**Six-axis MIG welding arm on its own pedestal**

**Who needs it and why**
- Small fabrication shops order from our catalogue. They weld frames, gates and boxes in batches and can't find enough welders.
- They want one delivery to bolt down and connect: arm, pedestal, torch, wire feeder and wire spool.

**Performance**
- Reach 1,400 mm from the first axis to the wrist centre; payload 10 kg, centred on the tool flange's axis, up to 100 mm in front of it
- At least 300° of turn at the base
- At least 130°/s on the three main axes and 300°/s on the wrist axes
- Repeats within 0.1 mm at the wire
- Welds at up to 350 A with 1.2 mm wire

**Use**
- Works inside frames, so nothing may hang beside the wrist and catch.
- A side push of 80 N at the wire must make the torch give way and stop the arm.
- After a power cut it holds its pose and resumes without being zeroed again.
- Cables and torch parts are changed on site, without splicing.
- Indoors, with fume, spatter and grinding dust

**Limits**
- 350 kg complete, with a full spool
- Floor plate within 800 × 750 mm
- Three-phase 380 V, 4.6 kW

**Must fit**
- Tool flange ISO 9409-1-63-4-M6
- 15 kg spools, EN ISO 544 S300
- Welding plug EN 60974-12, size 70/95; gas by 8 mm tube
- M16 floor anchors
- Our control cabinet and the welding source stand apart and are not part of this job.

**Business**
- 300 a year
- Making cost up to €12,000, without cabinet and source

## Design

**What the reach and the payload ask**

The worst pose is the arm stretched out level. I estimate 25 kg for the lower arm, 23 kg for elbow and feeder, 17 kg for the forearm and 6 kg for the wrist. With their levers and the payload, J2 holds (25 × 0.25 + 23 × 0.6 + 17 × 1.01 + 6 × 1.35 + 10 × 1.53) × 9.81 = 595 Nm. The same sum about J3 gives about 200 Nm. J5 holds (6 × 0.1 + 10 × 0.276) × 9.81 = 33 Nm.

**1. Links that add up to 1,400 mm**

The shoulder stands 150 mm in front of J1. The lower arm is 600 mm long. The forearm is 635 mm long and lies 140 mm above J3. Stretched, that is 150 + 600 + √(635² + 140²) = 1,400 mm.

A parallel link could move the J3 drive down to the shoulder. That drive weighs 7.8 kg, so the link saves 7.8 × 9.81 × 0.6 = 46 Nm of 595. J2 would keep the same reducer, and the link adds joints and limits travel. I keep a plain serial arm with no balancer.

The lower arm stands on one side of the shoulder. A fork would need a second bearing and would block the hub's outer face, where the wire spool sits. There the spool adds almost nothing to J2's load.

**2. Six drives from catalogues**

| Axis | Needs, static | Rated | Motor speed at full axis speed |
|---|---|---|---|
| J1 | no gravity load | 784 Nm | 148°/s × 129 = 3,180 rpm |
| J2 | 595 Nm | 784 Nm | 160°/s × 129 = 3,440 rpm |
| J3 | 200 Nm | 245 Nm | 170°/s × 126 = 3,570 rpm |
| J4 | about 40 Nm, with the forearm's own offset | 76 Nm | 340°/s × 106 = 6,000 rpm |
| J5 | 33 Nm | 34 Nm | 375°/s × 80 = 5,000 rpm |
| J6 | almost none, payload on its axis | 27 Nm | 450°/s × 80 = 6,000 rpm |

- The main axes have cycloidal reducers, whose own bearings carry the links. J3's size gives 245 Nm, so it would fail at J2.
- J1 turns about 84 kg m² with the arm stretched. At 784 Nm it reaches 148°/s in about 0.28 s.
- At 80 % efficiency the 7.7 Nm motor gives 7.7 × 129 × 0.8 = 795 Nm, which matches the large reducer.
- The cost aim decides that J1 and J2 share reducer, motor and adapter, and that J5 and J6 share a motor.
- Each motor has a brake and an absolute encoder. A cell on a board in a box on the base keeps the encoders' counts.

**3. A torch cable with nothing beside the wrist**

A cable outside the wrist would swing a loop round it and catch in frames. The 18 mm torch cable therefore runs through J4 and J6.

- J4 has a hollow strain wave unit with a 36 mm bore. Its motor lies 66 mm off the axis and drives through spur gears. A guide pipe with a 32 mm bore keeps the cables off the turning input.
- The J5 and J6 motors lie in the forearm and drive by belts. On the wrist they would make it bulky.
- J6 takes its power along the J5 axis through mitre and spur gears, which leaves the middle free for a liner with a 23 mm bore.
- The J4 spur pair has 0.16 mm of backlash. At the output that is 0.16 / 45 / 50 rad, or 0.04 mm at a wire 585 mm off the axis.

**4. 350 A through a base that turns 340°**

The J1 reducer has no through bore, so the loom goes round the column. It lies as a rolling U in a ring trough 151 mm high.

A single 18 mm welding cable, bent at 7.8 diameters, would need a U almost 300 mm high. Six leads of 12 mm² share the current instead, at 350 / 72 = 4.9 A/mm². They bend at 57.5 mm, or 8.2 diameters. The tightest lead of the loom bends at 66 / 8.5 = 7.8.

Both clamps open sideways. A plate behind the J1 motor lets the arm's loom be unplugged from the base's.

**5. A torch that gives way**

A 640 N spring seats the torch on six balls on a 58 mm circle. It tips over two balls or one, at a lever of 25 to 29 mm. The wire is 311 mm further out, so a side push of 52 to 60 N tips it, before the torch's own weight counts. At least one of three switches then opens the collision input. The give ends after 6 mm, or at 5.5° of tilt.

Laminate keeps the live holder off the mount. A second laminate disc separates the mount from the arm. It overhangs the tool flange's 80 mm step, so silicone fills the last 3 mm of the mount's screw holes and keeps grinding dust out.

**6. Iron below, aluminium above**

Base and swivel are cast iron. Their mass lies close to J1 and puts no load on J2, and iron is stiffer than aluminium. Lower arm, elbow, forearm and covers are A356, since J2 lifts them.

At 300 a year, dies for castings of this size would cost too much, so all are sand cast. The pedestal is welded from laser-cut S235, with a 20 mm top plate that takes the M16 threads.

**Making**
- Base, swivel, elbow and forearm: printed sand packages, which form cores and undercuts without core boxes; 3 mm of stock on machined faces
- Lower arm and side covers: sand cast over one core each
- Wrist housing: 6061, milled, for its crossing bores
- Rings, adapters and most parts of the collision mount and the torch: turned
- J4 gears: hobbed from tempered 42CrMo4, with no heat treatment afterwards to distort them
- J6 spur gears: 16MnCr5, case hardened, teeth not ground
- Spool case and lid: moulded ABS
- Bought: motors, reducers, bearings, belts, seals, feeder, connectors, slip ring

**Assembly and service**
1. Weld and paint the pedestal. Join swivel, J1 reducer and base on the bench, then bolt them down.
2. Feed in the J1 loom and close its clamps. Fit the J1 motor and the J2 drive.
3. Bolt on the lower arm, then the elbow with its reducer. Add the J3 motor and the J4 gear case with its motor.
4. Build wrist and forearm as one group and bolt it to the gear case. Add the J6 reducer and the tool flange.
5. Pull the arm's loom, small plugs first. Fit wrist motors and belts, then close the covers.
6. Add spool, torch and feeder. Set the zeros at the marks.

The torch neck comes off with one nut. The cable divider at J4 is an open C, so the torch cable passes with its fittings on.

**Check against the brief**

| Target | Verdict |
|---|---|
| Reach 1,400 mm | Met, 1,400 mm |
| Payload 10 kg at 100 mm | Met on static torque by estimate at J2 and J3, 595 of 784 and 200 of 245 Nm. Not shown at J5: 33 of 34 Nm leaves almost no margin for an estimated wrist. The wrist must be weighed before release, and J5 gets a larger reducer if the sum passes 34 Nm; to be tested with the full load |
| Base turn 300° | Met, 340° |
| 130 and 300°/s | Met by gearing; slowest are 148 and 340°/s |
| 0.1 mm repeatability | To be tested |
| 350 A, 1.2 mm wire | Conductors sized; heating to be tested |
| Nothing beside the wrist | Met |
| Gives way below 80 N | Met by calculation, 52 to 60 N sideways; the torch's parts weigh under 2 kg, which adds less than 2 × 9.81 = 20 N even if all of it hung at the wire; stopping to be tested |
| Holds pose and resumes | Provided by brakes and backed-up encoders; to be tested |
| Cables changed without splicing | Met for motor, encoder and welding leads, which end in plugs, contacts or lugs; the collision lead has no plug at its slip ring, so both are changed together |
| Fume, spatter, dust | Gaskets and a bulkhead fitted; to be tested |
| 350 kg | Met by estimate: 185 + 92 + 19 + 4 + 2 = 302 kg |
| Floor plate 800 × 750 mm | Met, 715 × 654 mm |
| 380 V, 4.6 kW | Not shown yet; it rests on a cap in the controller. The motors' ratings add up to 6.6 kW, so a program can't load all at once, and J1 to J3 alone could ask for (784 × 2.58 + 595 × 2.79 + 200 × 2.97) / 0.8 = 5.3 kW. The controller therefore holds the motors' joint shaft power to 3.4 kW. With motors and drives taken at 85 %, that draws 3.4 / 0.85 = 4.0 kW; brakes and feeder add 2 × 24 × 4 = 192 W, which leaves 0.4 kW for the cabinet's controls. J2 and J3 lift at full speed with (595 × 2.79 + 200 × 2.97) / 0.8 = 2.8 kW, so they keep their speeds, but moves in which J1 speeds up as well get slower. The 85 % is assumed and nothing of the 4.6 kW is left over, so the draw must be measured and the cap set to it before release |
| Flange, spool, plug, gas, anchors | Met. The flange is 104 mm across, which alone would leave tools only its 40 mm pilot to centre on, so its front 8 mm are turned down to the standard's 80 mm. On a 72 mm circle the output screws' 8 mm counterbores would reach that edge; they sit on 66 mm, which leaves 3 mm of wall, and the J6 reducer is ordered with its output tapped to suit |
| €12,000 | Not costed; shared drives, catalogue parts and sand casting serve it, but the sum of parts and labour has to be drawn up before release |

**Trade-offs I accept**
- A push at the wire parallel to J6's axis needs about 640 × 25 / (78 + 25) = 155 N, and the straight give is only 6 mm. I accept that for the torch, not for people: at 148°/s and 1,400 mm out, the give is gone in 2 ms. The arm therefore runs only in a fence, which the shop puts up before the first start, outside the wire's reach of 1,400 + 590 = 1,990 mm from J1; the manual and the order's confirmation must say so before the first delivery. A switch on its gate stops the arm through the cabinet's safety relays. For teaching inside, the pendant's enabling switch takes the gate's place, and the controller holds the torch to 250 mm/s. The fence takes floor space and money and isn't in the one delivery that the shops want; whether they will put it up has to be asked, and stays open until they answer.
- Bending J5 also turns the J6 train, which the controller must correct.
- The sleeve over J3 has 30 mm to spare: 470 mm, where the joint takes 440.
- The J1 stop post bends in a hard overrun and is then replaced.
- The life of the rolling loom is still to be tested.

design.py (build123d, millimetres) builds the pieces and their assembly, and ends with product, the parts list, where each made piece names the folder of its shop programs. Its other words: bodies: what moves as one, the first standing still; joins: how the copies of a body hold; joints: a tree, each at 0 in the pose drawn; holds_by: the pair that keeps a setting, or hand, or load; stops: copies that meet at the end of a range; couples: gears, screws, belts and cables; followers: pushed along until they touch; springs: their two ends; cables: drawn only; order: each copy with the way it comes from, and how far; show: about six seconds of the product at work; stands: false if it is held, hung or bolted down; mounted: what a wall, door or bench holds; along: threaded on before the wire is fixed; yearly: how many are made in a year; spec: the ratings, loads, sizes and flows of such a product; drives: what moves each axis; tools: tool points with their payload; unit: two parts of one bought reducer or screw. Part 1 of 6:

FILE: design.py
"""Six-axis MIG welding arm with a hollow wrist, on its pedestal, with wire spool, feeder and torch."""

from functools import cache
from math import asin, acos, atan2, cos, degrees, hypot, pi, radians, sin, sqrt, tan

from build123d import *


# ---------------------------------------------------------------- axes and pose
PEDESTAL_H = 250
SHOULDER_X, SHOULDER_Z = 150, 515
ARM_L, ELBOW_RISE, FOREARM_L = 600, 140, 635
POSE = {"J1": 23, "J2": 31.5, "J3": 10, "J4": -43, "J5": 19.5, "J6": 0}
TRAVEL = {"J1": (-170, 170), "J2": (-85, 155), "J3": (-90, 80), "J4": (-170, 170), "J5": (-115, 115), "J6": (-360, 360)}

PEDESTAL = Rot(0, 0, -POSE["J1"]) * Pos(0, 0, PEDESTAL_H)
SWIVEL = Pos(0, 0, PEDESTAL_H)
SHOULDER = SWIVEL * Pos(SHOULDER_X, 0, SHOULDER_Z)
ARM = SHOULDER * Rot(0, POSE["J2"] - 90, 0)
ELBOW = ARM * Pos(ARM_L, 0, 0) * Rot(0, 90 + POSE["J3"], 0)
FOREARM = ELBOW * Pos(FOREARM_L, 0, ELBOW_RISE) * Rot(POSE["J4"], 0, 0)
WRIST = FOREARM * Rot(0, POSE["J5"], 0)

# A place's z axis points out of the work; holes and screws go the other way.
TO_X, FROM_X, TO_Y, FROM_Y, FLIP = Rot(0, 90, 0), Rot(0, -90, 0), Rot(-90, 0, 0), Rot(90, 0, 0), Rot(180, 0, 0)
UP, DOWN = (Align.CENTER, Align.CENTER, Align.MIN), (Align.CENTER, Align.CENTER, Align.MAX)

# ---------------------------------------------------------------- shop standards
PITCH = {2: 0.4, 3: 0.5, 4: 0.7, 5: 0.8, 6: 1, 8: 1.25, 10: 1.5, 12: 1.75, 16: 2}
TAP_DRILL = {3: 2.5, 4: 3.3, 5: 4.2, 6: 5, 8: 6.8, 10: 8.5, 12: 10.2, 16: 14}
CLEARANCE = {2: 2.4, 3: 3.4, 4: 4.5, 5: 5.5, 6: 6.6, 8: 9, 10: 11, 12: 13.5, 16: 17.5}
COUNTERBORE = {2: 4.4, 3: 6.5, 4: 8, 5: 10, 6: 11, 8: 15, 10: 18, 12: 20, 16: 33}
CAP_HEAD = {2: (3.8, 1.5), 3: (5.5, 2.5), 4: (7, 3), 5: (8.5, 4), 6: (10, 5), 8: (13, 6), 10: (16, 8), 12: (18, 10), 16: (24, 14)}  # ISO 4762: head, key
BUTTON_HEAD = {3: (5.7, 1.65, 2), 4: (7.6, 2.2, 2.5), 5: (9.5, 2.75, 3), 6: (10.5, 3.3, 4), 8: (14, 4.4, 5)}  # ISO 7380: head, height, key
NUT_FLATS_OF = {4: 7, 5: 8, 6: 10, 16: 24}  # ISO 4032
WASHERS = {6: (6.4, 12, 1.6), 8: (8.4, 16, 1.6), 10: (10.5, 20, 2), 12: (13, 24, 2.5), 16: (17, 30, 3), 20: (21, 37, 3)}  # ISO 7089: bore, outside, thickness
STOCK = 3  # on cast faces that are machined
LEAD = 0.5  # lead-in chamfer
EDGE_BREAK = 0.4  # on the cut edges that a hand meets, of pieces too large to tumble
# The second of two close fits is a diamond pin: its lands clock the piece, and let the distance between the fits stray by nearly three times its play either way
DIAMOND_HEAD, DIAMOND_LAND, DIAMOND_FLANK, DIAMOND_PLAY, FOOT_PIN_PLAY = 9, 0.15, 30, 0.03, 0.06  # the land, of the diameter
DIAMOND_PRESS = 0.02  # on the shank: p6 in a hole reamed H7
PLAY = 0.04  # comes off each spigot
WIDE_PLAY = 0.12  # the same, where a large seat is milled
SNUG = 0.02  # the same, on the three pilots that centre a motor on its cycloidal reducer; each adapter is turned to its measured seat
TIGHT = {8: 0.008, 12: 0.01, 55: 0.01}  # goes on a bearing's journal, k5 to m5
FINE = 1  # the pitch of the fine threads of plugs and torch
SEAL_GRIP = 0.2  # a shaft seal's jacket is so much over its bore
STRETCH = 0.94  # a rubber sleeve's bore, of what it grips
ZERO_MARK = (3, 1)  # a drilled dot on each side of a joint; the two face each other at its zero
ZERO_LINE = (1, 0.5)  # J4 has an engraved line: wide and deep


def journal(bore_d):
    return bore_d + TIGHT[bore_d]


def circle_of(d, count, start=0):
    """Places on a bolt circle."""
    return [Rot(0, 0, start + 360 * k / count) * Pos(d / 2, 0) for k in range(count)]


def at_angles(d, angles):
    return [Rot(0, 0, a) * Pos(d / 2, 0) for a in angles]


def aimed(place, other=Location()):
    """The place, turned so that its x axis points at the other."""
    way = other.position - place.position
    return Pos(place.position) * Rot(0, 0, degrees(atan2(way.Y, way.X)))


def on(frame, places, z=0):
    """A pattern laid on a frame, at height z."""
    return [frame * Pos(0, 0, z) * p for p in places]


def under(frame, places, z=0):
    """The same pattern, facing the other way."""
    return [p * FLIP for p in on(frame, places, z)]


def polar(r, angle, centre=(0, 0)):
    return centre[0] + r * cos(radians(angle)), centre[1] + r * sin(radians(angle))


def side(y):
    """The sketch plane at y, with X to the right and Z up."""
    return Plane.XZ.offset(-y)


def drill(places, d, depth):
    with Locations(*places):
        Cylinder(d / 2, depth, align=DOWN, mode=Mode.SUBTRACT)


def tap(places, size, depth, through=False):
    """A thread, plain at its major diameter; a blind one has three pitches of drilled hole below it."""
    drill(places, size, depth)
    if not through:
        drill(places, TAP_DRILL[size], depth + 3 * PITCH[size])


def grease_way(place, size, length):
    """The thread of a nipple (M6) or a plug (M10x1), and the drilled way behind it."""
    drill([place], size, size + 2)
    drill([place], size - FINE, length)


def zero_mark(*places):
    d, depth = ZERO_MARK
    drill([p * Pos(0, 0, 1) for p in places], d, depth + 1)


def screw_holes(places, size, grip, sunk=0):
    """Clearance holes under the heads, and counterbores above them."""
    drill(places, CLEARANCE[size], grip)
    if sunk:
        drill([p * FLIP for p in places], COUNTERBORE[size], sunk)


def chamfered(points):
    """The corners of an outline; a third number is the chamfer of that corner."""
    out = []
    for before, p, after in zip([points[-1], *points], points, [*points[1:], points[0]]):
        for q in (before, after) if len(p) > 2 else ():
            f = p[2] / hypot(q[0] - p[0], q[1] - p[1])
            out.append((p[0] + f * (q[0] - p[0]), p[1] + f * (q[1] - p[1])))
        out += [p] if len(p) == 2 else []
    return out


def outline(points, plane=Plane.XY):
    """A face from its corners; a third number is the radius of that corner."""
    face = Face(Wire.make_polygon([p[:2] for p in points]))
    for p in points:
        if len(p) > 2:
            face = face.fillet_2d(p[2], [face.vertices().sort_by_distance(p[:2])[0]])
    return plane * (face if face.normal_at().Z > 0 else -face)


def turn(profile, frame=Location(), mode=Mode.ADD):
    """Revolves a profile of (radius, height) about the frame's z axis."""
    section = frame * (Plane.XZ * Face(Wire.make_polygon(chamfered(profile))))
    revolve(section, Axis(frame.position, Plane(frame).z_dir), mode=mode)


def bore(frame, *steps):
    """A stepped bore into the frame's face: (diameter, depth) from the mouth down, each step with a lead-in."""
    profile, top = [(0, 0)], 0
    for d, depth in steps:
        profile += [(d / 2 + LEAD, -top), (d / 2, -top - LEAD), (d / 2, -depth)]
        top = depth
    turn([*profile, (0, -top)], frame, Mode.SUBTRACT)


def block(x, y, z, mode=Mode.ADD, r=0, along=Axis.Z):
    """A box between limits; r rounds its edges along one axis."""
    box = Solid.make_box(*(abs(b - a) for a, b in (x, y, z)), Plane((min(x), min(y), min(z))))
    add(box.fillet(r, box.edges().filter_by(along)) if r else box, mode=mode)


def blend(body, radius, *spots):
    """Fillets the edge that passes nearest to each spot."""
    fillet([body.edges().sort_by(lambda e: e.distance_to(spot))[0] for spot in spots], radius)


def arc_band(inner, outer, start, end, plane):
    """A curved slot with round ends."""
    with BuildSketch(plane) as band:
        SlotArc(Edge.make_circle((inner + outer) / 2, start_angle=start, end_angle=end), outer - inner)
    return band.sketch


class Sizes(dict):
    """A row of a catalogue."""

    __getattr__ = dict.__getitem__

    def __hash__(self):
        return id(self)


# ---------------------------------------------------------------- bought drives, to catalogue sizes
# AC servo motors: the flange's face is z = 0 and the shaft points to +z; keys to DIN 6885; grams of stator, rotor, brake, encoder.
# The 60 mm motors have low angled plugs for power and encoder: so far behind the flange, and turned by so much.
MOTOR_130 = Sizes(frame=130, flange=12, body=172, cap=38, cap_d=84, pilot=110, pilot_h=5, circle=145, screw=8, shaft=22, shaft_l=50, key=6, end=6, flutes=4, socket=40, grams=(6300, 2100, 900, 300))
MOTOR_80 = Sizes(frame=80, flange=8, body=135, cap=30, cap_d=66, pilot=70, pilot_h=3, circle=90, screw=6, shaft=19, shaft_l=35, key=6, end=6, flutes=2, socket=23, grams=(2300, 800, 500, 150))
MOTOR_400 = Sizes(frame=60, flange=7, body=92, cap=24, cap_d=52, pilot=50, pilot_h=3, circle=70, screw=5, shaft=14, shaft_l=30, key=5, end=5, flutes=2, socket=0, plugs=((48, 180), (98, -90)), grams=(1100, 300, 170, 90))
MOTOR_200 = Sizes(MOTOR_400, body=86, plugs=((47, 0), (98, 0)), grams=(900, 240, 150, 90))
SOCKET_H, SIGNAL_SOCKET, PLUG_H = 6, 12, {40: 78, 23: 60, 12: 45}  # round plugs, by their threads
FLAT_PLUG, PLUG_NOSE, PLUG_GLAND, PLUG_SCREWS = (24, 20, 13), (12, 8, 4), Pos(18, 0, 7) * TO_X, [Pos(0, -7), Pos(0, 7)]

# Cycloidal reducers: the output's face is z = 0 and the motor lies beyond z = length; rated and peak Nm; grams of case, output, one bearing, input gear.
# Both are of the compact series, with its cases and ratings: size 80N is 189 x 74 and gives 784 Nm, size 25N is 133 x 62 and gives 245 Nm.
# The small one is ordered with its output tapped for the two groups of three screws in the arm's head.
RV_80N = Sizes(size="80N", outer=189, spigot=160, output=140, front=8, flange=(16, 40), length=74, circle=174, screws=16, screw=8, out_circle=100, out_screw=12,
               out_angles=[g + a for g in (0, 120, 240) for a in (-28, 0, 28)], adapter=18, adapter_circle=146, adapter_screw=20, sleeve=36, seal=52, motor=MOTOR_130,
               outlet=Pos(-50, 0), dowel=Pos(*polar(50, 60)), dowel_d=10, ratio=129, torque=(784, 1960), grams=(2900, 5500, 430, 400))
RV_25N = Sizes(size="25N", outer=133, spigot=113, output=94, front=7, flange=(14, 34), length=62, circle=123, screws=16, screw=5, out_circle=70, out_screw=10,
               out_angles=[g + a for g in (0, 180) for a in (-36, 0, 36)], adapter=16, adapter_circle=97, adapter_screw=16, sleeve=32, seal=47, motor=MOTOR_80,
               outlet=Pos(0, 0), dowel=Pos(0, 35), dowel_d=8, ratio=126, torque=(245, 612), grams=(1250, 2100, 220, 250))
ADAPTER_GAP, ADAPTER_SUNK, BONDED_SEAL_T, OUTPUT_PILOT, SEAL_H, INPUT_TIP, INPUT_D = 2, 8, 1, 5, 7, 14, 18
CORD, GROOVE_W, GROOVE_DEPTH, GROOVE_LAND, OUTLET_RING = 2, 2.8, 1.55, 5, 20  # O-rings and their grooves
FACE_CORD, FACE_GROOVE = 1.5, (2, 1.15)  # the same in the flat joints of J4: squeezed by 23 %, in a groove filled to 77 %
OUTLET_D, DOWEL_DEPTH = 9, 12
STOP_PIN, STOP_PIN_L, STOP_POST_L, STOP_POST_IN, STOP_PAD, STOP_PAD_H = 16, 40, 70, 35, 22, 11


def motor_face(rv):
    return rv.length + ADAPTER_GAP + rv.adapter


def grease_port(seat, rv, angle, r):
    """The mouth of a way into the gap between a reducer and its adapter."""
    return seat * Rot(0, 0, angle) * Pos(r, 0, rv.length + ADAPTER_GAP / 2) * TO_X


def case_bolts(rv):
    return circle_of(rv.circle, rv.screws, 180 / rv.screws)


def output_bolts(rv):
    return at_angles(rv.out_circle, rv.out_angles)


def adapter_bolts(rv):
    return circle_of(rv.adapter_circle, 4)


def motor_bolts(m):
    return circle_of(m.circle, 4, 45)


def meshing(angle, teeth, other, direction):
    """How far the other gear, lying in that direction, is turned to mesh with one that is turned by angle."""
    return direction + 180 - (angle - direction) * teeth / other + 180 / other


# ---------------------------------------------------------------- pedestal (origin: on J1, in its top face)
PED_BACK, PED_FRONT, PED_HALF, PED_TOP, PED_WALL, PED_FOOT = -275, 316, 282, 20, 6, 12
PED_NOSE, PED_SLOPE, PED_BEND = 420, 45, 10
PED_FLANGE, PED_ANCHOR = 45, 18
PED_ANCHORS = [Pos(x, way * (PED_HALF + PED_FLANGE / 2), PED_FOOT) for x in (-230, 375) for way in (-1, 1)]
EYES = [Pos(260, -232) * Rot(0, 0, 70), Pos(-240, 250) * Rot(0, 0, 70)]
SPARE_EYES = [Pos(260, 250), Pos(-240, -232)]

# ---------------------------------------------------------------- base (origin: the middle of its foot)
FOOT, FOOT_H, FOOT_R, FOOT_SQUARE, FOOT_SEAT = 296, 22, 24, 240, 20
FOOT_BOLTS = circle_of(FOOT_SQUARE * sqrt(2), 4, 45)
FOOT_DOWELS = [Pos(120, -70), Pos(-120, 100)]
BASE_R, BASE_H, RIM_R, RIM_H, BASE_WALL = 135, 178, 145, 18, 9
COLUMN_R, COLUMN_H, COLUMN_WEB, COLUMN_ROOM = 76, 158, 22, 64
BOX_END, BOX_HALF, BOX_Z, BOX_WALL = -225, 102, (8, 150), 14
J1_Z, J1_STOP_R = COLUMN_H - OUTPUT_PILOT, 152
J1_SEAT = Pos(0, 0, J1_Z)
PANEL = Pos(BOX_END, 0, sum(BOX_Z) / 2) * FROM_X  # the connector plate: x up, y across
PANEL_T, PANEL_SCREWS = 4, [Pos(x, y) for x in (-64, 64) for y in (-93, -31, 31, 93)]
HAN_16B, HAN_10B = Sizes(at=Pos(0, -62), length=113, cutout=86), Sizes(at=Pos(0, 4), length=93, cutout=65)  # bulkhead housings, for power and for signals
HAN_W, HAN_H, HAN_CUTOUT = 43, 29, 35
WELD_STUD, GAS_INLET, GREASE_OUTLET, EARTH_STUD = Pos(-8, 66), Pos(-38, 58), Pos(42, 66), Pos(-48, 36)
J1_OUTLET, TUBE_HOLE, TUBE_HOLE_D = J1_SEAT * RV_80N.outlet * Pos(0, 0, -COLUMN_WEB - STOCK) * FLIP, Pos(-COLUMN_R - 1, 0, 88) * FROM_X, 22  # a tube leads J1's old grease to the connector plate
J1_MARKS = Pos(0, -BASE_R - 6, BASE_H), Pos(0, 1 - BASE_R, BASE_H + 10) * FROM_Y
BATTERY = Pos(-52, -142, 102) * FROM_Y  # the battery box: x along the base, y up
BATTERY_BOX, BATTERY_WALL = (82, 100, 32), 3
BATTERY_SCREWS, BATTERY_HOLE, BATTERY_HOLE_D = [Pos(0, -43), Pos(0, 43)], Pos(-27, -33), 14
BOARD, BOARD_AT, BOARD_LIFT = (68, 54, 1.6), Pos(0, 6), 6
BOARD_HOLES = [Pos(x, y) for x in (-29, 29) for y in (-22, 22)]
CELL_HOLDER, CELL_PEGS = (-26, 7), [Pos(2.75, 6), Pos(49.23, -6)]  # Keystone 2460, from its plus pin
BOARD_HEADERS, SUPPLY_LEAD = [Pos(x, -21) for x in range(-21, 22, 7)], 2.5  # JST PH: one for each encoder, and the last for the 5 V from the signal socket

# ---------------------------------------------------------------- swivel (origin: that of the base)
TUB_R, TUB_Z, TUB_WALL, TUB_FLOOR, DECK_R, DECK_Z = 134, (182, 288), 8, 198, 98, 264
RING_R, RING_Y, RING_EDGE = 124, (-128, -38), 14
J2_Y, J2_STOP_R = -155, 112
J2_SEAT = Pos(SHOULDER_X, J2_Y, SHOULDER_Z) * TO_Y
# z, x from and to, y from and to, corner radius
NECK_ROWS = [(208, -50, 112, -62, 16, 34), (250, -62, 141, -92, 4, 36), (300, -44, 171, -114, -16, 30), (360, -4, 208, -122, -34, 22), (420, 26, 243, -124, -41, 16), (490, 44, 262, -124, -43, 14)]
NECK_POCKET, NECK_POCKET_Y = [(14, 304, 10), (124, 304, 10), (174, 382, 8), (52, 390, 8)], -78
NECK_BLENDS = [(7, [(26, -100, DECK_Z), (88, -100, 264), (115, -68, 228), (129, -34, 232), (133, -8, 255)]), (4, [(130, -123, 393)])]  # into the deck and the tub's wall, and into the ring
KNOB_Z, KNOB_D, KNOB_X = 202, 28, 160
TUB_CHANNEL, HARNESS_SLOT = (40, 180), (95, 170)  # angles
J1_NIPPLE = grease_port(J1_SEAT, RV_80N, 200, TUB_R + 2)
J2_NIPPLE = grease_port(J2_SEAT, RV_80N, 38, RING_R + 5)
J2_MARKS = Pos(SHOULDER_X - RING_R, RING_Y[0] + 6, SHOULDER_Z) * FROM_X, Pos(0, RING_Y[0] - 8, RING_R + 6.5)  # on swivel and lower arm
J2_STOP = Pos(SHOULDER_X, RING_Y[0], SHOULDER_Z - J2_STOP_R) * FROM_Y

# ---------------------------------------------------------------- J1 loom (origin: that of the base)
# Eighteen thin leads, of single cores in polyurethane sleeves, are laced side by side into three flat layers. These lie on one another as one U in a trough in the base;
# the U rolls half as far as J1 turns, from 240 degrees to 410, and its radius is 7.8 diameters or more of every lead. Both its ends are clamped, and every lead ends in a plug or a lug.
# A layer: radius of its U; in the swivel's clamp, the angle of its first lead and the step to the next; its leads from the outside in, with their diameters
COLLISION_LEAD = 3
LOOM = [(66, 168, 4, {"J1 motor": 8.5, "J2 motor": 8.5, "wrist motors": 8.5, "J3 motor and feeder": 8, "gas": 8}),
        (57.5, 140.5, 3.5, {f"welding {n}": 7 for n in range(1, 7)}),
        (50, 112.5, 3, {**{f"J{n} encoder": 5.5 for n in (6, 5, 4, 3)}, "collision": COLLISION_LEAD, "J2 encoder": 5.5, "J1 encoder": 5.5})]
LOOP_Z, LOOP_BEND, LACE = 86, 325 + POSE["J1"] / 2, 0.3
# The trough is welded from stainless sheet; it keeps the loom off the raw iron, and its roof lies under the heads of the reducer's screws
TROUGH_R, TROUGH_Z, TROUGH_WALL, TROUGH_ROOF, TROUGH_SHELF = (79, 123), (FOOT_H - 8, 165), 1.5, (95, 157), 133  # the roof: radius and height
SHELF_ARC, SHELF_LIP, TROUGH_WINDOW = (105, 227), (3, 45, 9, 2), (150, 238, 120)  # a lip: radius, angle, leg and set-back; the window's angles and height
TROUGH_FOOT = TROUGH_Z[0] + TROUGH_WALL / 2
TROUGH_SCREWS = [Pos(-TROUGH_R[0], 0, z) * FROM_X for z in (60, 114)]
GATE, GATE_FRAME, GATE_ROW, GATE_WALL = Pos(-138, -25, 55) * FROM_X, (58, 99, 17), (14, 62), 11  # the clamp at the fixed end: x up, y across; it has the holes of a 10B housing
GATE_SCREWS, GATE_RIB = [Pos(x, y) for x in (-16, 16) for y in (-41.5, 41.5)], (2, 6)
HARNESS_R, CLAMP_ROWS, CLAMP_ARC, CLAMP_T, CLAMP_SLEEVE = 112, (117.5, 106.5), (84, 179), 8, 8  # the clamp at the moving end
GROMMET_T, GROMMET_SQUEEZED, GROMMET_GRIP, GROMMET_SLIT = 10, 8, 0.5, 1
CLAMP_SCREWS, CLAMP_TIES = at_angles(2 * HARNESS_R, (83, 180)), at_angles(2 * HARNESS_R, (117.5, 146))  # into the swivel, and into nuts over its slot
CLAMP_TOP = TUB_FLOOR + 2 * CLAMP_T + GROMMET_SQUEEZED
# The arm's loom is plugged to the J1 loom on a plate behind the J1 motor
JUNCTION_LIFT, JUNCTION_T, JUNCTION_POSTS = 70, 4, [Pos(-85, 26), Pos(-100, -48)]
JUNCTION_EDGE = [(-81, -60, 8), (-81, 6, 4), (-69, 12, 4), (-69, 70, 4), (-54, 80, 8), (-60, 114, 10), (-98, 114, 20), (-142, 42, 20), (-142, -24, 20), (-114, -60, 10)]
ARM_POWER, ARM_WELDING, ARM_SIGNAL, ARM_GAS = Pos(-110, -8), Pos(-104, 52), Pos(-76, 92), Pos(-125, 27)
POWER_THREAD, SIGNAL_THREAD, JAM_NUT, SOCKET_BACK, WELD_PLUG_H = 40, 23, 6, 22, 90


def loom_leads():
    """Each lead's lane in the trough, and its places in the two clamps."""
    for layer, (bend, first_angle, step, leads) in enumerate(LOOM):
        edge = TROUGH_R[1] - LACE
        for k, (name, d) in enumerate(leads.items()):
            gate = Pos((layer - 1) * GATE_ROW[0], (GATE_ROW[1] - 4) * (k + 0.5 - len(leads) / 2) / len(leads))
            yield name, Sizes(d=d, layer=layer, bend=bend, lane=edge - d / 2, row=CLAMP_ROWS[k % 2], angle=first_angle - k * step, gate=gate)
            edge -= d + LACE


LEADS = dict(loom_leads())

# ---------------------------------------------------------------- lower arm (origin: on J2; x runs to J3)
ARM_Y, ARM_EDGE, ARM_WALL, ARM_OUTER_WALL = (-215, -130), 7, 8, 13
# hub radius, head radius, then the front and the back edge between them
ARM_INNER = (131, 94, [(190, -68), (310, -37), (440, -34)], [(190, 74), (310, 74), (440, 76)])
ARM_OUTER = (123, 86, [(190, -46), (310, -27), (440, -27)], [(190, 59), (310, 67), (440, 67)])
ARM_CROWN = [(370, -217), (700, -184)]  # the outer face falls away toward the head
HUB_ROOM, HUB_WEB = 98, -175
J3_Y, HEAD_SEAT, HEAD_SCOOP, J3_STOP_R = -148, -172, 50, 106
ARM_ROOM = [(136, -46), (220, -34), (310, -21), (440, -20), (476, -24), (476, 62), (440, 61), (310, 61), (220, 55), (136, 62)]
ARM_PORTS, ARM_INLET, ARM_PORT = [(158, 10), (436, 20)], (172, 16), (60, 44)
ARM_WINDOW = [(212, -6, 12), (372, 2, 12), (372, 42, 12), (212, 36, 12)]
HATCH = [(192, -29, 6), (300, -15, 200), (394, -15, 6), (394, 59, 6), (300, 59, 200), (192, 50, 6)]
HATCH_T, HATCH_FACE = 2, Pos(0, ARM_Y[0], 0) * FROM_Y
HATCH_SCREWS = [Pos(x, z) for x, z in ((200, -20), (200, 43), (286, -9), (286, 51), (385, -8), (385, 52))]
WELD_CABLE, CLIP_H, CLIP_T, CLIP_W, CLIP_SPAN = 18, 17, 1.5, 12, 40
CLIPS = [Pos(326, -8), Pos(326, 52)]
CLIP_SCREWS = [c * Pos(way * CLIP_SPAN / 2, 0) for c in CLIPS for way in (-1, 1)]
ARM_J2, ARM_J3 = Pos(0, J2_Y, 0) * TO_Y, Pos(ARM_L, J3_Y, 0) * TO_Y
J3_STOP, J3_DRAIN = Pos(ARM_L - J3_STOP_R, ARM_Y[1], 0) * TO_Y, Pos(ARM_L, HEAD_SEAT, 0) * FROM_Y
J2_DRAIN = Pos(3 - ARM_INNER[0], (J2_Y + HUB_WEB) / 2, 0) * FROM_X  # the old grease leaves through the hub's web
J3_MARKS = Pos(ARM_L, ARM_Y[1] - 6, ARM_INNER[1] - 0.5), Pos(-ARM_INNER[1] + 6, ARM_Y[1] + 8, 0) * FROM_X  # on lower arm and elbow

# ---------------------------------------------------------------- wire spool (z runs outward from the arm's hub)
SPOOL_TURN = -60
SPOOL = ARM * HATCH_FACE * Rot(0, 0, SPOOL_TURN)
SPOOL_PLATE, SPOOL_PLATE_H, SPOOL_PILOT = 232, 17, 3
SPOOL_PLATE_BOLTS, CASE_SCREWS = circle_of(214, 6, 30), circle_of(150, 4, 45)
CASE_R, CASE_H, CASE_WALL, CASE_DRAFT, CASE_EDGE = 163, 75, 3, 4, 7
SNOUT_X, SNOUT_TOP, OUTLET_NECK = (-130, -66), 174, 14
CASE_EARS, EAR_OUT, EAR_W, EAR_INSERT = (-15, -2, 166, 194), 15, 20, (5, 6)
EAR_SCREWS = at_angles(2 * CASE_R + EAR_OUT, CASE_EARS)
CASE_RIBS = (8, 12)
SPRUE_R, SPRUE_RELIEF = 50, (10, 1)  # the stub of the case's sprue lies in a ring groove of the spool plate: wide and deep
CASE_SEAM = SPOOL_PLATE_H + CASE_H
LID_DIMPLE, LID_DIMPLE_H = 28, 7
SPOOL_D, SPOOL_W, SPOOL_BORE, SPOOL_Z = 300, 103, 51, 39  # EN ISO 544 S300
# The brake hub, from the spool plate's face
SPINDLE_D, SPINDLE_COLLAR, SPINDLE_PILOT, SPINDLE_THREAD, DRAG_T, DRAG_SQUEEZE = 30, 70, 30, 16, 2, 0.3
SPOOL_HUB, SPOOL_FLANGE, SPOOL_HUB_ROOM, SPOOL_HUB_SEAT, SPOOL_PIN = 50.2, (104, 6), 38, 90, Pos(44.5, 0)
RETAINER_D, RETAINER_H, RETAINER_THREAD, FINGER_D = 84, 13, (48, 2), 16
# The spring gives 8 N/mm x 9 mm = 72 N, which its lock nut sets; with the journal that brakes by about 1.5 Nm, or 11 N at the wire
DRAG_SPRING_D, DRAG_WIRE, DRAG_COILS, DRAG_FREE, DRAG_L = 28, 2.5, 3, 27, 18
OUTLET_DROP, CONDUIT, CONDUIT_SEAT, CONDUIT_SCREW = 12, 8, 26, Pos(10, 0, 31) * TO_X
OUTLET = Pos(sum(SNOUT_X) / 2, SNOUT_TOP - OUTLET_DROP * tan(radians(CASE_DRAFT)), -OUTLET_DROP) * Rot(-90 - CASE_DRAFT, 0, 0)  # from the seam, square to the case's wall
GUIDE_T, GUIDE_EYE, GUIDE_HOLE = 3, (-112, 212), 25
GUIDE_SCREWS = [Pos(sum(SNOUT_X) / 2 + x, 150) for x in (-12, 6)]

# ---------------------------------------------------------------- elbow (origin: on J3; x along J4)
DRUM = [(-128, 88), (-100, 88), (-66, 74), (-50, 62)]  # y, radius
J3_SEAT, J3_LUGS = Pos(0, J3_Y, 0) * TO_Y, (4, 166)
J3_NIPPLE = grease_port(J3_SEAT, RV_25N, 160, 86)
BOSS_X, BOSS_R, BOSS_ROOM = (96, 125), 82, 64
SHELF_X, SHELF_Y, SHELF_Z = (-100, 120), (-72, 66), (50, 64)
# A hollow beam in front of the J3 motor and a gusset on the far side carry the boss
BEAM_X, BEAM_ROWS, BEAM_WALL, GUSSET_Y = 43, [(-84, 70, -52), (-20, 121, -28), (76, 121, -22)], 9, (64, 76)  # rows: y, front, bottom
GUSSET = [(-20, 52), (121, 52), (121, 168), (98, 168), (-20, 62)]
ROLL_AXIS = Pos(0, 0, ELBOW_RISE) * TO_X
BOSS_BOLTS, BOSS_DOWELS = at_angles(146, (-15, 30, 80, 130, 180, 230)), at_angles(146, (55, 205))
SLEEVE_PAD, SLEEVE_PAD_SIZE, SLEEVE_SCREWS = Pos(72, -111, 86) * TO_X, (30, 34), [Pos(-8, 0), Pos(8, 0)]
HARNESS_SLEEVE, SLEEVE_CLAMP, SLEEVE_AXIS = 34, (30, 38, 43), 23
FEEDER_PAD, FEEDER_PAD_T = (-96, -4, -26, 42), 16  # x from and to, y from and to
PAD_SCREWS = [Pos(x, y) for x in (-86, -14) for y in (-16, 32)]
FEEDER_SCREWS = [Pos(x, y) for x in (-68, -32) for y in (20, 34)]
FEEDER_MOTOR, FEEDER_MOTOR_R, FEEDER_MOTOR_Y, FEEDER_BOX_R = (-40, 156), 68, (-124, -96), 52
WIRE_Z, ROLL_R, FEED_ROLLS, FEEDER_KNOBS = ELBOW_RISE, 20, (-66, -8), (-104, 34)

# ---------------------------------------------------------------- J4 (z along the axis, from J3)
ROLL, FORE_ROLL = ELBOW * ROLL_AXIS, FOREARM * Pos(-FOREARM_L, 0, 0) * TO_X
GEAR_CASE_H, GEAR_ROOM, GEAR_ROOM_H, GEAR_CASE_RIM = 32, 96, 16, 7
ROLL_RING_R, ROLL_RING_H, ROLL_RING_FLOOR, ROLL_SEAL = 102, 41, 12, (176, 190)
ROLL_RING_Z = BOSS_X[1] + GEAR_CASE_H
ROLL_MODULE, ROLL_TEETH, GEAR_W, BACKLASH = 1.25, (72, 34), 10, 0.08
ROLL_BACKLASH = 0.16  # the four pilots between pinion and gear allow 0.11 radially, which takes 0.08 of it at worst; at the output it is a quarter of a minute of arc
ROLL_GEAR_Z, ROLL_MOTOR_ANGLE, PINION_HUB, PINION_ROOM = ROLL_RING_Z - 14, -65, (28, 13), 47
ROLL_MOTOR = Rot(0, 0, ROLL_MOTOR_ANGLE) * Pos(ROLL_MODULE * sum(ROLL_TEETH) / 2, 0)
ROLL_PINION_TURN = meshing(-ROLL_MOTOR_ANGLE, *ROLL_TEETH, 0)
ROLL_RING_BOLTS, ROLL_RING_DOWEL = circle_of(114, 12, ROLL_MOTOR_ANGLE + 45)[:-2], Pos(*polar(76, 160))  # all round, but for the pinion's room
# The O-rings of the spur pair's room, by their bores: under the motor's flange, under the unit's case, and in the joint, so far outside the gear's and the pinion's rooms
MOTOR_CORD, UNIT_CORD, JOINT_CORD, JOINT_CORD_OUT, JOINT_CORD_BEND = 53, 80, 125, (3, 2.5), 5
# Hollow strain wave unit, size 32: 142 across, 65.5 long, a bore of 36 in a shaft of 45; z = 0 is the back of its case
ROLL_UNIT = Sizes(ratio=50, case=142, case_h=23, output=116, height=29, bore=36, tube=58, flange=68, pilot=45, back=-16, nose=20.5,
                  case_bolts=circle_of(132, 12, ROLL_MOTOR_ANGLE), out_bolts=circle_of(92, 8), in_bolts=circle_of(60, 6), screws=(5, 6, 4), grams=(1100, 1400, 50, 600))
ROLL_UNIT_Z = ROLL_RING_Z + ROLL_RING_FLOOR
HUB_Z, HUB_H, HUB_BOLTS, ROLL_BORE = 190, 21, circle_of(160, 12, 15), 52
GUIDE_D, GUIDE_BORE, GUIDE_L, GUIDE_FLANGE, GUIDE_FLANGE_T, TORCH_CABLE, WRIST_LEAD = 35, 32, 100, 64, 3, 18, 5.5
PIPE_SCREWS, DIVIDER_L, DIVIDER_GAP = at_angles(55, (70, 290)), 10, 66  # the gap's half angle
GEAR_SEAL = (ROLL_UNIT.pilot, 52, 4)  # on the unit's shaft; it keeps the spur pair's grease out of the bore
GEAR_NIPPLE, GEAR_DRAIN = Rot(0, 0, ROLL_MOTOR_ANGLE) * Pos(ROLL_RING_R, 0, 23) * TO_X, Rot(0, 0, ROLL_MOTOR_ANGLE + 180) * Pos(BOSS_R + 2, 0, 19.5) * TO_X
ZERO_PLATE, ZERO_PLATE_Z, ZERO_SCREWS = (34, 18, 1.5), 30, (-12, 12)  # degrees, width, thickness

# ---------------------------------------------------------------- forearm (origin: the wrist centre)
FLANGE_X, FLANGE_R, FLANGE_RIM = (-436, -406, -400), 104, 110
FORE_HALF, SPINE_HALF, FORK_HALF, POCKET_Y, POCKET_RIM = 76, 63, 50, 64, 14
NOSE_X, NOSE_R = 8, 64
J4_LINE, J5_MARK = [Pos(FLANGE_X[0] + x, -FLANGE_R - 5, 0) for x in (-2, 20)], Pos(NOSE_X, -FORK_HALF - 6, 0) * Rot(0, 11, 0) * Pos(NOSE_R, 0, 0) * TO_X
COVER_REAR, COVER_TOP, COVER_BOTTOM, COVER_KNEE = -398, 10, -118, -212
PRONG_SLOPE = degrees(atan2(-(COVER_TOP + COVER_BOTTOM) / 2, NOSE_X - COVER_KNEE))
SPINE = [(-412, 64), (-100, 46, 40), (-60, 20), (-60, -60), (-412, -96)]
# A bulkhead shuts the motors' room off from the fork, which is open to fume and spatter; the torch cable passes it in a grommet
BULKHEAD_X, BULKHEAD_HOLE = (-186, -180), 40
BULKHEAD_PORT = Pos(BULKHEAD_X[1], 0, 12) * TO_X
MEMBRANE_PORT = Pos(0, -13)
FORE_ROOM = [(-404, 54, 6), (BULKHEAD_X[0], 42, 4), (BULKHEAD_X[0], -103, 4), (-208, -109, 40), (-350, -109, 40), (-404, -72, 6)]
FORK_ROOM = [(BULKHEAD_X[1], 90), (120, 90), (120, -130), (-130, -130), (-130, -88), (BULKHEAD_X[1], -101.5, 4)]
COVER_LIP, COVER_H, COVER_WALL, COVER_SLOPE = 6, 29, 4, 6
COVER_PANEL, PANEL_ENDS, PANEL_DEPTH = 27, (60, 30), 1  # the sunk field: inside the edge, short of tail and nose, deep
GASKET_T, GASKET_RIM, GASKET_SEAT, RING_RELIEF = 1.5, 9.5, 1, 6
COVER_SCREWS = [Pos(x, z) for x, z in ((-330, 4), (-196, 9.5), (-58, 43), (66, 0), (-37, -70), (-182, -106), (-330, -112))]
NEAR, FAR = FROM_Y, TO_Y  # the two flanks; on the far one y points down
BELT_PITCH, PULLEY_TEETH, PULLEY_Y, PULLEY_W, BELT_W, BELT_T = 5, 24, 78, 16, 12, 1.7  # HTD 5M
PULLEY_R, PULLEY_FLANGE, PULLEY_FLANGE_T, PULLEY_GROOVE = BELT_PITCH * PULLEY_TEETH / (2 * pi) - 0.57, 42, 2, (3.2, 2.1)
# A motor's shaft has no shoulder: its pulley is set flush with the shaft's end, and two set screws in a hub hold it there
PULLEY_HUB, MOTOR_PULLEY_Z = (28, 8), MOTOR_200.shaft_l - 0.3 - PULLEY_W
PULLEY_SET_SCREWS = [place * TO_X for place in on(Location(), at_angles(PULLEY_HUB[0], (90, 180)), -PULLEY_HUB[1] / 2)]
WRIST_MOTOR_Z, BEND_BELT, TWIST_BELT = -62, 600, 740
BEND_SPAN, TWIST_SPAN = [(length - BELT_PITCH * PULLEY_TEETH) / 2 for length in (BEND_BELT, TWIST_BELT)]
BEND_MOTOR = FAR * Pos(-sqrt(BEND_SPAN**2 - WRIST_MOTOR_Z**2), -WRIST_MOTOR_Z, POCKET_Y) * Rot(0, 0, 180)
TWIST_MOTOR = NEAR * Pos(-sqrt(TWIST_SPAN**2 - WRIST_MOTOR_Z**2), WRIST_MOTOR_Z, POCKET_Y)
MOTOR_WINDOW, MOTOR_PLATE, PLATE_SLOT = (66, -33, 46), (100, -36, 50, 5), 4  # wide, from and to, thick; the plate laps the window by 3 mm at least
PLATE_SCREWS = [Pos(x, y) for x in (-41, 41) for y in (-15, 15)]
# Strain wave unit, size 20: z = 0 is its output's face
BEND_UNIT = Sizes(ratio=80, output=60, spigot=74, case=92, flange=(18, 26), case_bolts=circle_of(84, 8, 22.5), out_bolts=circle_of(48, 4, 45), grams=(400, 330, 26, 110))
BEND_Y, FORK_BEARING, FORK_BEARING_Y = 46, (55, 72, 9), 55
RETAINER_T, RETAINER_BOLTS = 3, circle_of(84, 4, 45)

# ---------------------------------------------------------------- wrist (origin: the wrist centre; x along J6)
WRIST_HALF, WRIST_R, WRIST_L, WRIST_SLOT, WRIST_SLOT_END, WRIST_BORE = 48, 42, 120, (-13, 34), 78, 26
WRIST_REBATE, MARK_BLOCK, MARK_AT = (56, -38, 18), (28, 24, 10), Pos(88, -38, 30) * FROM_Y
TWIST_MODULE, TWIST_TEETH, TWIST_ROOM, TWIST_ROOM_H = 1, (48, 18), 53, 17
TWIST_BACKLASH = 0.16  # it leaves room for the pilots' play and for the quench, since the teeth are not ground
LAY_Y = -TWIST_MODULE * sum(TWIST_TEETH) / 2
MITRE = Sizes(teeth=20, module=1, face=4.3, bore=8, hub=16, back=20, pin=3, pin_z=15.5)
LAY, BEVEL = Pos(0, LAY_Y, 0) * TO_X * Rot(0, 0, 180 / MITRE.teeth), Pos(0, LAY_Y, 0) * FROM_Y
TWIST_GEAR_TURN = meshing(180 / MITRE.teeth, *TWIST_TEETH[::-1], 90)
LAY_BEARING, LAY_SPAN, BEVEL_BEARING = (12, 24, 6), 75, (8, 19, 6)
LAY_SHIM, MITRE_ROOM, SPACER_GROOVE = (8, 14, 1), 22, (-1.2, 1.8, 1)  # the shim is chosen for the backlash before the gear is pinned
LAY_SEATS = (MITRE.back + LAY_SHIM[2], MITRE.back + LAY_SHIM[2] + LAY_SPAN)
MITRE_GREASE = [Pos(6, -26, WRIST_R), Pos(6, -26, -WRIST_R) * FLIP]  # in and out
WRIST_PANEL, WRIST_PANEL_DEPTH, SPUR_OUTLET = [(52, -34, 6), (107, -34, 6), (107, 12, 6), (52, 12, 6)], 1, Pos(114, -WRIST_HALF, 9) * FROM_Y
WRIST_MARK = Pos(1.08 * J5_MARK.position.X, WRIST_PANEL_DEPTH - WRIST_HALF, 1.08 * J5_MARK.position.Z) * FROM_Y
TRUNNION_PILOT, TRUNNION_BOLTS, LAY_SCREW = 30, at_angles(42, (90, 180, 270)), Pos(60, LAY_Y, -WRIST_R) * FLIP
TWIST_SEAL, TWIST_COLLAR = (30, 37, 4), 9.5  # it keeps the spur pair's grease out of the hollow shaft and off the slip ring
# The liner's mouth is a trumpet that stands 2 mm out into the slot; the torch cable bends over it at 3.3 diameters
LINER_D, LINER_BORE, LINER_MOUTH, LINER_FLARE, LINER_LIP = 25, 23, 34, 50, 1.2
LINER_SEAT = (WRIST_SLOT_END - 2, WRIST_L - TWIST_ROOM_H - TWIST_SEAL[2] - 2)
LINER_SCREW, PIN_SLOT, GLUE_GAP = Pos(sum(LINER_SEAT) / 2, 0, -WRIST_R) * FLIP, 5, 0.02
TWIST = WRIST * TO_X
WRIST_RING_R, WRIST_RING_H, WRIST_RING_FLOOR = 68, 28, 10
WRIST_RING_BOLTS = [Pos(x, y) for x in (-32, 32) for y in (-26, 36)]
WRIST_RING_DOWELS, WRIST_GREASE = [Pos(-34, 6), Pos(34, 6)], Rot(0, 0, -100) * Pos(WRIST_RING_R, 0, WRIST_RING_FLOOR / 2) * TO_X
# Hollow strain wave unit, size 25; its output is tapped to order, on a circle that keeps the screws' counterbores inside the tool flange's step
TWIST_UNIT = Sizes(ratio=30, case=110, case_h=14, output=84, height=22, bore=26, tube=33, flange=44, pilot=29, back=-12, nose=3,
                   case_bolts=circle_of(100, 8, 22.5), out_bolts=circle_of(66, 8, 22.5), in_bolts=circle_of(37, 4), screws=(4, 4, 3), grams=(470, 600, 36, 110))
TWIST_UNIT_Z = WRIST_L + WRIST_RING_FLOOR
TWIST_GEAR_Z = TWIST_UNIT_Z + TWIST_UNIT.back - GEAR_W

# ---------------------------------------------------------------- tool flange and torch (z along J6, from the wrist centre)
TOOL = TWIST * Rot(0, 0, POSE["J6"])
TOOL_Z, TOOL_D, TOOL_H, TOOL_PILOT, TOOL_STEP = TWIST_UNIT_Z + TWIST_UNIT.height, 104, 24, 40, (80, 8)  # the step: diameter and height
TOOL_BOLTS, TOOL_DOWEL = circle_of(63, 4, 45), Pos(31.5, 0)  # ISO 9409-1-63-4-M6
J6_MARKS = Pos(-WRIST_RING_R, 0, WRIST_RING_H - 5) * FROM_X, Pos(-TOOL_D / 2, 0, 3) * FROM_X  # on wrist ring and tool flange
INSULATOR_Z, INSULATOR_H, INSULATOR_WEB = TOOL_Z + TOOL_H, 12, 4
SLIP_RING, SLIP_RING_SUNK, SLIP_RING_EAR, SLIP_RING_SCREWS = (33, 46, 12), 4, 2, at_angles(56, (90, 270))  # over its inner ring, over its outer ring, height
MOUNT_Z, MOUNT_D, MOUNT_H, MOUNT_CIRCLE = INSULATOR_Z + INSULATOR_H, 98, 32, 82
MOUNT_BAND, MOUNT_NOTCHES, NOTCH_D = (12, 16), circle_of(MOUNT_D + 2, 6), 8  # the groove round it, and the notches behind that
MOUNT_FLOOR, MOUNT_ROOM, MOUNT_SEAT, SLIP_RING_Z = 15, (72, 9), 11, MOUNT_Z - SLIP_RING_SUNK
MOUNT_BOLTS, MOUNT_DOWELS, SHELL_DOWEL = circle_of(MOUNT_CIRCLE, 4, 15), circle_of(MOUNT_CIRCLE, 2, 80), Pos(*polar(MOUNT_CIRCLE / 2, 158))
LINER_PORT = Pos(0, -LINER_D / 2, SLIP_RING_Z + SLIP_RING[2] / 2) * FROM_Y  # for the collision lead
SHELL_Z, SHELL_D, SHELL_H, SHELL_BORE, SHELL_LIP, SHELL_NOSE = MOUNT_Z + MOUNT_H, 94, 62, 70, 8, (66, 6)
SHELL_SCREWS, SHELL_SEAT = circle_of(MOUNT_CIRCLE, 4, 45), 20
SHELL_FLUTES, FLUTE_D, FLUTE_Z = circle_of(SHELL_D + 18, 4), 24, 16
# What moves in the mount, from behind: pad, the holder's flange, insulator, seat ring
HOLDER_PAD, HOLDER_FLANGE, HOLDER_WEB, SEAT_RING, SEAT_GAP = 3, (60, 6), 2.5, (67, 10), 0.5
HOLDER_STEM, HOLDER_L, HOLDER_BOSS, HOLDER_HUB, PAD_D, PAD_SLEEVE, TIP_ROOM, GRIP = 28, 65, (23, 3), 33, 65, 29, 2.5, 0.06
SEAT_RING_Z = HOLDER_FLANGE[1] + HOLDER_WEB
HOLDER_H = SEAT_RING_Z + SEAT_RING[1] + SEAT_GAP
HOLDER_Z = SHELL_Z + SHELL_H - SHELL_LIP - HOLDER_H
KEY_ANGLE, KEY_SLOT, SEAT_DOWEL = 120, (5, 3.5), Pos(23, 0)
HOLDER_KEY = Rot(0, 0, KEY_ANGLE) * Pos(SHELL_D / 2, 0, SHELL_H - SHELL_LIP - 8) * TO_X
BALLS, BALL_D, BALL_SEAT, BALL_CONE = circle_of(58, 6, 30), 6, 5, 118
BALL_Z = HOLDER_H - SEAT_GAP + sqrt(BALL_D**2 - BALL_SEAT**2) / 2
BALL_APEX = BALL_Z - HOLDER_H + BALL_D / 2 / sin(radians(BALL_CONE / 2))
# The spring gives 64 N/mm x 10 mm = 640 N, 25 mm at least from where the ring tips: 16 Nm, or 50 N at the wire's tip
SPRING_D, SPRING_WIRE, SPRING_COILS, SPRING_FREE, SHOCK_TRAVEL = 47, 6, 3, 59, 6
SPRING_L = HOLDER_Z - HOLDER_PAD - MOUNT_Z - MOUNT_FLOOR
COLLAR_H = MOUNT_FLOOR + SPRING_L - SHOCK_TRAVEL
# Whichever way the torch tips, one of three switches trips within 0.7 degrees; the collar stops the pad at 5.5
SWITCHES, SWITCH_D, SWITCH_L, PLUNGER_D, PLUNGER_L = circle_of(59, 3, -60), 6, 42, 3, 18
SWITCH_SCREWS = [place * TO_X for place in on(Location(), circle_of(MOUNT_D, 3, -60), MOUNT_H - 7)]
BOOT_STEPS, BOOT_WALL = [(38, 12), (32, 24), (26, 37), (20, 52), (15, 67)], 3  # radius, height
# The neck's foot, from the holder's mouth: it seats on a cone of 30 degrees, which carries the current
FOOT_MOUTH, FOOT_CONE, FOOT_NOSE, FOOT_FLANGE, FOOT_SOCKET = (21, 5), 13, (14, 26), (24.4, 0.5, 4.5), (20, 2, 16)
NUT_THREAD, NUT_D, NUT_FLATS, NUT_Z, NECK_RING = 26, 31, 27, (-11, 10), (11, 1.5, -22.5)  # O-ring: bore, cord, place
INDEX_PIN, INDEX_Z, MOUTH_Z = (3, 6), -2.5, HOLDER_Z + HOLDER_L
NECK_D, NECK_WALL, NECK_Z, NECK_KNEE, NECK_R, NECK_BEND, NECK_END, SLEEVE_D = 16, 3.5, MOUTH_Z + FOOT_SOCKET[1], 425, 170, 26, 100, 22
NOZZLE = Pos(0, 0, NECK_KNEE) * Rot(0, NECK_BEND, 0) * Pos(0, 0, NECK_END)
NOZZLE_D, NOZZLE_L, NOZZLE_BAND, BUSH_D, BUSH_L, BUSH_COLLAR, TIP_L, WIRE_TIP = 24, 59, (20, 23), 20, 18, 4, 21, 78
DIFFUSER_D, DIFFUSER_L, DIFFUSER_COLLAR, TIP_THREAD, POWER_PIN_L = 12, 39, 5, 7, (18, 26)


# ================================================================ pedestal
def front_line(depth):
    """The front plate's section, so deep under its outer face: top of the slope, knee and bottom."""
    slope = radians(PED_SLOPE)
    top = (PED_FRONT + (PED_WALL - depth) * sin(slope), -depth * cos(slope))
    return [top, (PED_NOSE - depth, top[1] - (PED_NOSE - depth - top[0]) * tan(slope)), (PED_NOSE - depth, PED_FOOT - PEDESTAL_H)]

def make_pedestal_top():
    with BuildPart() as p:
        block((PED_BACK, PED_FRONT), (-PED_HALF, PED_HALF), (-PED_TOP, 0), r=1)
        chamfer(p.edges().group_by(Axis.Z)[-1], EDGE_BREAK)
        tap(FOOT_BOLTS + EYES + SPARE_EYES, 16, PED_TOP, through=True)
        for place in FOOT_BOLTS + EYES + SPARE_EYES:
            bore(place, (16, PED_TOP))
        drill(FOOT_DOWELS, 10, PED_TOP)
    return p.part


def make_pedestal_front():
    (a, b, c), (d, e, f) = front_line(0), front_line(PED_WALL)
    with BuildPart() as p:
        extrude(outline([a, (*b, PED_BEND + PED_WALL), c, f, (*e, PED_BEND), d], side(0)), PED_HALF, both=True)
        outer = [face for face in p.faces() if face.normal_at().X > 0]
        chamfer([edge for edge in ShapeList({edge for face in outer for edge in face.edges()}) if abs(edge.center().Y) > 1 or edge.center().Z > -1], EDGE_BREAK)
    return p.part


def make_pedestal_side():
    top, knee, bottom = front_line(PED_WALL)
    with BuildPart() as p:
        extrude(outline([(PED_BACK, -PED_TOP), (PED_FRONT, -PED_TOP), top, (*knee, PED_BEND), bottom, (PED_BACK, bottom[1])]), PED_WALL)
        chamfer(p.edges().filter_by(Axis.Y).group_by(Axis.X)[0], EDGE_BREAK)
    return p.part


def make_pedestal_back():
    with BuildPart() as p:
        block((PED_WALL - PED_HALF, PED_HALF - PED_WALL), (PED_FOOT - PEDESTAL_H, -PED_TOP), (0, PED_WALL))
    return p.part


def make_pedestal_foot():
    with BuildPart() as p:
        block((PED_BACK - 10, PED_NOSE + 10), (-PED_HALF - PED_FLANGE, PED_HALF + PED_FLANGE), (0, PED_FOOT), r=15)
        chamfer(p.edges().group_by(Axis.Z)[-1], EDGE_BREAK)
        block((PED_BACK + 25, PED_NOSE - 25), (25 - PED_HALF, PED_HALF - 25), (0, PED_FOOT), Mode.SUBTRACT, 30)
        for place in PED_ANCHORS:
            bore(place, (PED_ANCHOR, PED_FOOT))
    return p.part


# ================================================================ base and swivel
def reducer_seat(frame, rv, face):
    """The seat of a cycloidal reducer and its motor adapter, behind a face that lies so far past the output's."""
    shoulder = rv.flange[1]
    bore(frame * Pos(0, 0, face) * FLIP, (rv.outer + 2, shoulder - face), (rv.spigot, motor_face(rv) - face))
    tap(under(frame, case_bolts(rv), shoulder), rv.screw, 2 * rv.screw + 2)
    tap(under(frame, adapter_bolts(rv), motor_face(rv)), 6, rv.adapter_screw + ADAPTER_SUNK - rv.adapter + 0.5)


def pad_face(frame, width, length):
    """What the cutter sweeps when it faces a cast pad."""
    with BuildSketch(Plane(frame)) as s:
        RectangleRounded(width + 6, length + 6, 8.5)
    return s.sketch


def swept(inner, outer, low, high, start, end, mode=Mode.ADD):
    """Part of a ring about z."""
    revolve(Rot(0, 0, start) * outline([(inner, low), (outer, low), (outer, high), (inner, high)], Plane.XZ), Axis.Z, end - start, mode=mode)


@cache
def base_casting():
    with BuildPart() as p:
        with BuildSketch(Plane.XY.offset(-STOCK)):
            RectangleRounded(FOOT, FOOT, FOOT_R)
        extrude(amount=FOOT_H + STOCK)
        fillet(p.edges().group_by(Axis.Z)[-1], 4)
        wall = [(0, 10), (BASE_R + 8, 10), (BASE_R + 8, FOOT_H), (BASE_R, FOOT_H + 1, 7), (BASE_R, BASE_H - RIM_H - 6, 8), (RIM_R, BASE_H - RIM_H, 4), (RIM_R, BASE_H + STOCK), (0, BASE_H + STOCK)]
        revolve(outline(wall, Plane.XZ), Axis.Z)
        with BuildSketch(Plane(BATTERY * Pos(0, 0, STOCK))):
            RectangleRounded(*BATTERY_BOX[:2], 8)
        extrude(amount=-60)
        fillet(p.edges(Select.NEW), 3)
        block((BOX_END - STOCK, -60), (-BOX_HALF, BOX_HALF), BOX_Z, r=8, along=Axis.X)
        with BuildSketch(Plane.XY.offset(BASE_H + STOCK)), Locations((0, -RIM_R - 1)):  # the lug of the zero mark
            RectangleRounded(28, 36, 8)
        extrude(amount=-RIM_H - STOCK - 4)
        block((-J1_STOP_R - 20, -BASE_R + 15), (-20, 20), (BOX_Z[1] - 4, BASE_H + STOCK), r=12)  # the lug of the stop
        with BuildSketch(Plane.XY.offset(BASE_H + STOCK)), Locations(*at_angles(FOOT - 16, (0, 90))):  # pads, level with the foot's edges, on which it lies for milling
            RectangleRounded(16, 28, 3)
        extrude(amount=-RIM_H - STOCK - 4)
        # the ring channel for the harness, the column's hollow and the connector box
        channel = [(COLUMN_R, TROUGH_Z[0], 3), (BASE_R - BASE_WALL, TROUGH_Z[0], 3), (BASE_R - BASE_WALL, 200), (0, 200), (0, COLUMN_H + STOCK), (COLUMN_R, COLUMN_H + STOCK)]
        revolve(outline(channel, Plane.XZ), Axis.Z, mode=Mode.SUBTRACT)
        web = J1_Z - COLUMN_WEB - STOCK
        revolve(outline([(0, -9), (COLUMN_ROOM + 2, -9), (COLUMN_ROOM, web, 3), (25, web), (25, 200), (0, 200)], Plane.XZ), Axis.Z, mode=Mode.SUBTRACT)
        drill([TUBE_HOLE], TUBE_HOLE_D, 18)
        block((BOX_END - 9, -COLUMN_R - 4), (BOX_WALL - BOX_HALF, BOX_HALF - BOX_WALL), (BOX_Z[0] + BOX_WALL + 2, BOX_Z[1] - BOX_WALL), Mode.SUBTRACT, 10, Axis.X)
        for z in (place.position.Z for place in TROUGH_SCREWS):  # the pads that the trough is screwed to
            swept(COLUMN_R - 1, TROUGH_R[0] - TROUGH_WALL, z - 8, z + 8, 174, 186)
        x, y, notch = GATE_FRAME[0] / 2, GATE_FRAME[1] / 2, GATE_ROW[1] / 2 + 2  # the notched wall that carries the loom's clamp
        wall = [(-x - 6, -y - 18), (x, -y - 18), (x, -notch, 3), (6 - x, -notch, 4), (6 - x, notch, 4), (x, notch, 3), (x, y, 3), (-x - 6, y)]
        extrude(outline(wall, Plane(GATE)), -GATE_WALL)
    return p.part


def make_base():
    rv = RV_80N
    with BuildPart() as p:
        add(base_casting())
        drill([face * FLIP for face in (FLIP, Pos(0, 0, BASE_H), PANEL)], 500, STOCK)
        extrude(pad_face(BATTERY, *BATTERY_BOX[:2]), STOCK, mode=Mode.SUBTRACT)
        drill([Pos(0, 0, COLUMN_H) * FLIP], 2 * COLUMN_R + 2, STOCK)
        bore(Pos(0, 0, COLUMN_H), (rv.output, OUTPUT_PILOT))
        screw_holes(under(J1_SEAT, output_bolts(rv), -COLUMN_WEB), rv.out_screw, COLUMN_WEB, STOCK + 1)
        drill([J1_SEAT * rv.dowel], rv.dowel_d, DOWEL_DEPTH)
        grease_way(J1_OUTLET, 10, COLUMN_WEB + STOCK)
        zero_mark(J1_MARKS[0])
        screw_holes(on(Location(), FOOT_BOLTS, FOOT_SEAT), 16, FOOT_SEAT, 4)
        drill(under(Location(), FOOT_DOWELS), 10, 12)
        drill([Pos(-J1_STOP_R, 0, BASE_H)], STOP_PIN, STOP_POST_IN)
        tap(on(PANEL, PANEL_SCREWS), 5, 12)
        tap(on(BATTERY, BATTERY_SCREWS), 4, 9)
        tap(on(BATTERY * BOARD_AT, BOARD_HOLES), 3, 7)
        drill([BATTERY * BATTERY_HOLE], BATTERY_HOLE_D, 56)
        tap(on(GATE, GATE_SCREWS), 5, GATE_WALL, through=True)
        tap(TROUGH_SCREWS, 4, TROUGH_R[0] - COLUMN_ROOM, through=True)
    return p.part


def make_trough_floor():
    return ring(2 * TROUGH_R[0], 2 * TROUGH_R[1], TROUGH_WALL)


def make_trough_roof():
    return ring(2 * (TROUGH_R[0] - TROUGH_WALL), 2 * TROUGH_ROOF[0], TROUGH_WALL)


def make_trough_sleeve():
    """The inner wall, rolled and butt welded; the grease tube passes it."""
    r, t = TROUGH_R[0], TROUGH_WALL
    with BuildPart() as p:
        turn([(r - t, TROUGH_FOOT), (r, TROUGH_FOOT), (r, TROUGH_ROOF[1]), (r - t, TROUGH_ROOF[1])])
        screw_holes(TROUGH_SCREWS, 4, 2 * t)
        drill([TUBE_HOLE * Pos(0, 0, 4)], TUBE_HOLE_D, 8)
    return p.part


def make_trough_wall():
    """The outer wall, rolled and butt welded over its window, through which the loom and the battery leads come in."""
    r, t, (start, end, lintel) = TROUGH_R[1], TROUGH_WALL, TROUGH_WINDOW
    with BuildPart() as p:
        turn([(r, TROUGH_FOOT), (r + t, TROUGH_FOOT), (r + t, TROUGH_Z[1]), (r, TROUGH_Z[1])])
        swept(r - t, r + 2 * t, 0, lintel, start, end, Mode.SUBTRACT)
    return p.part
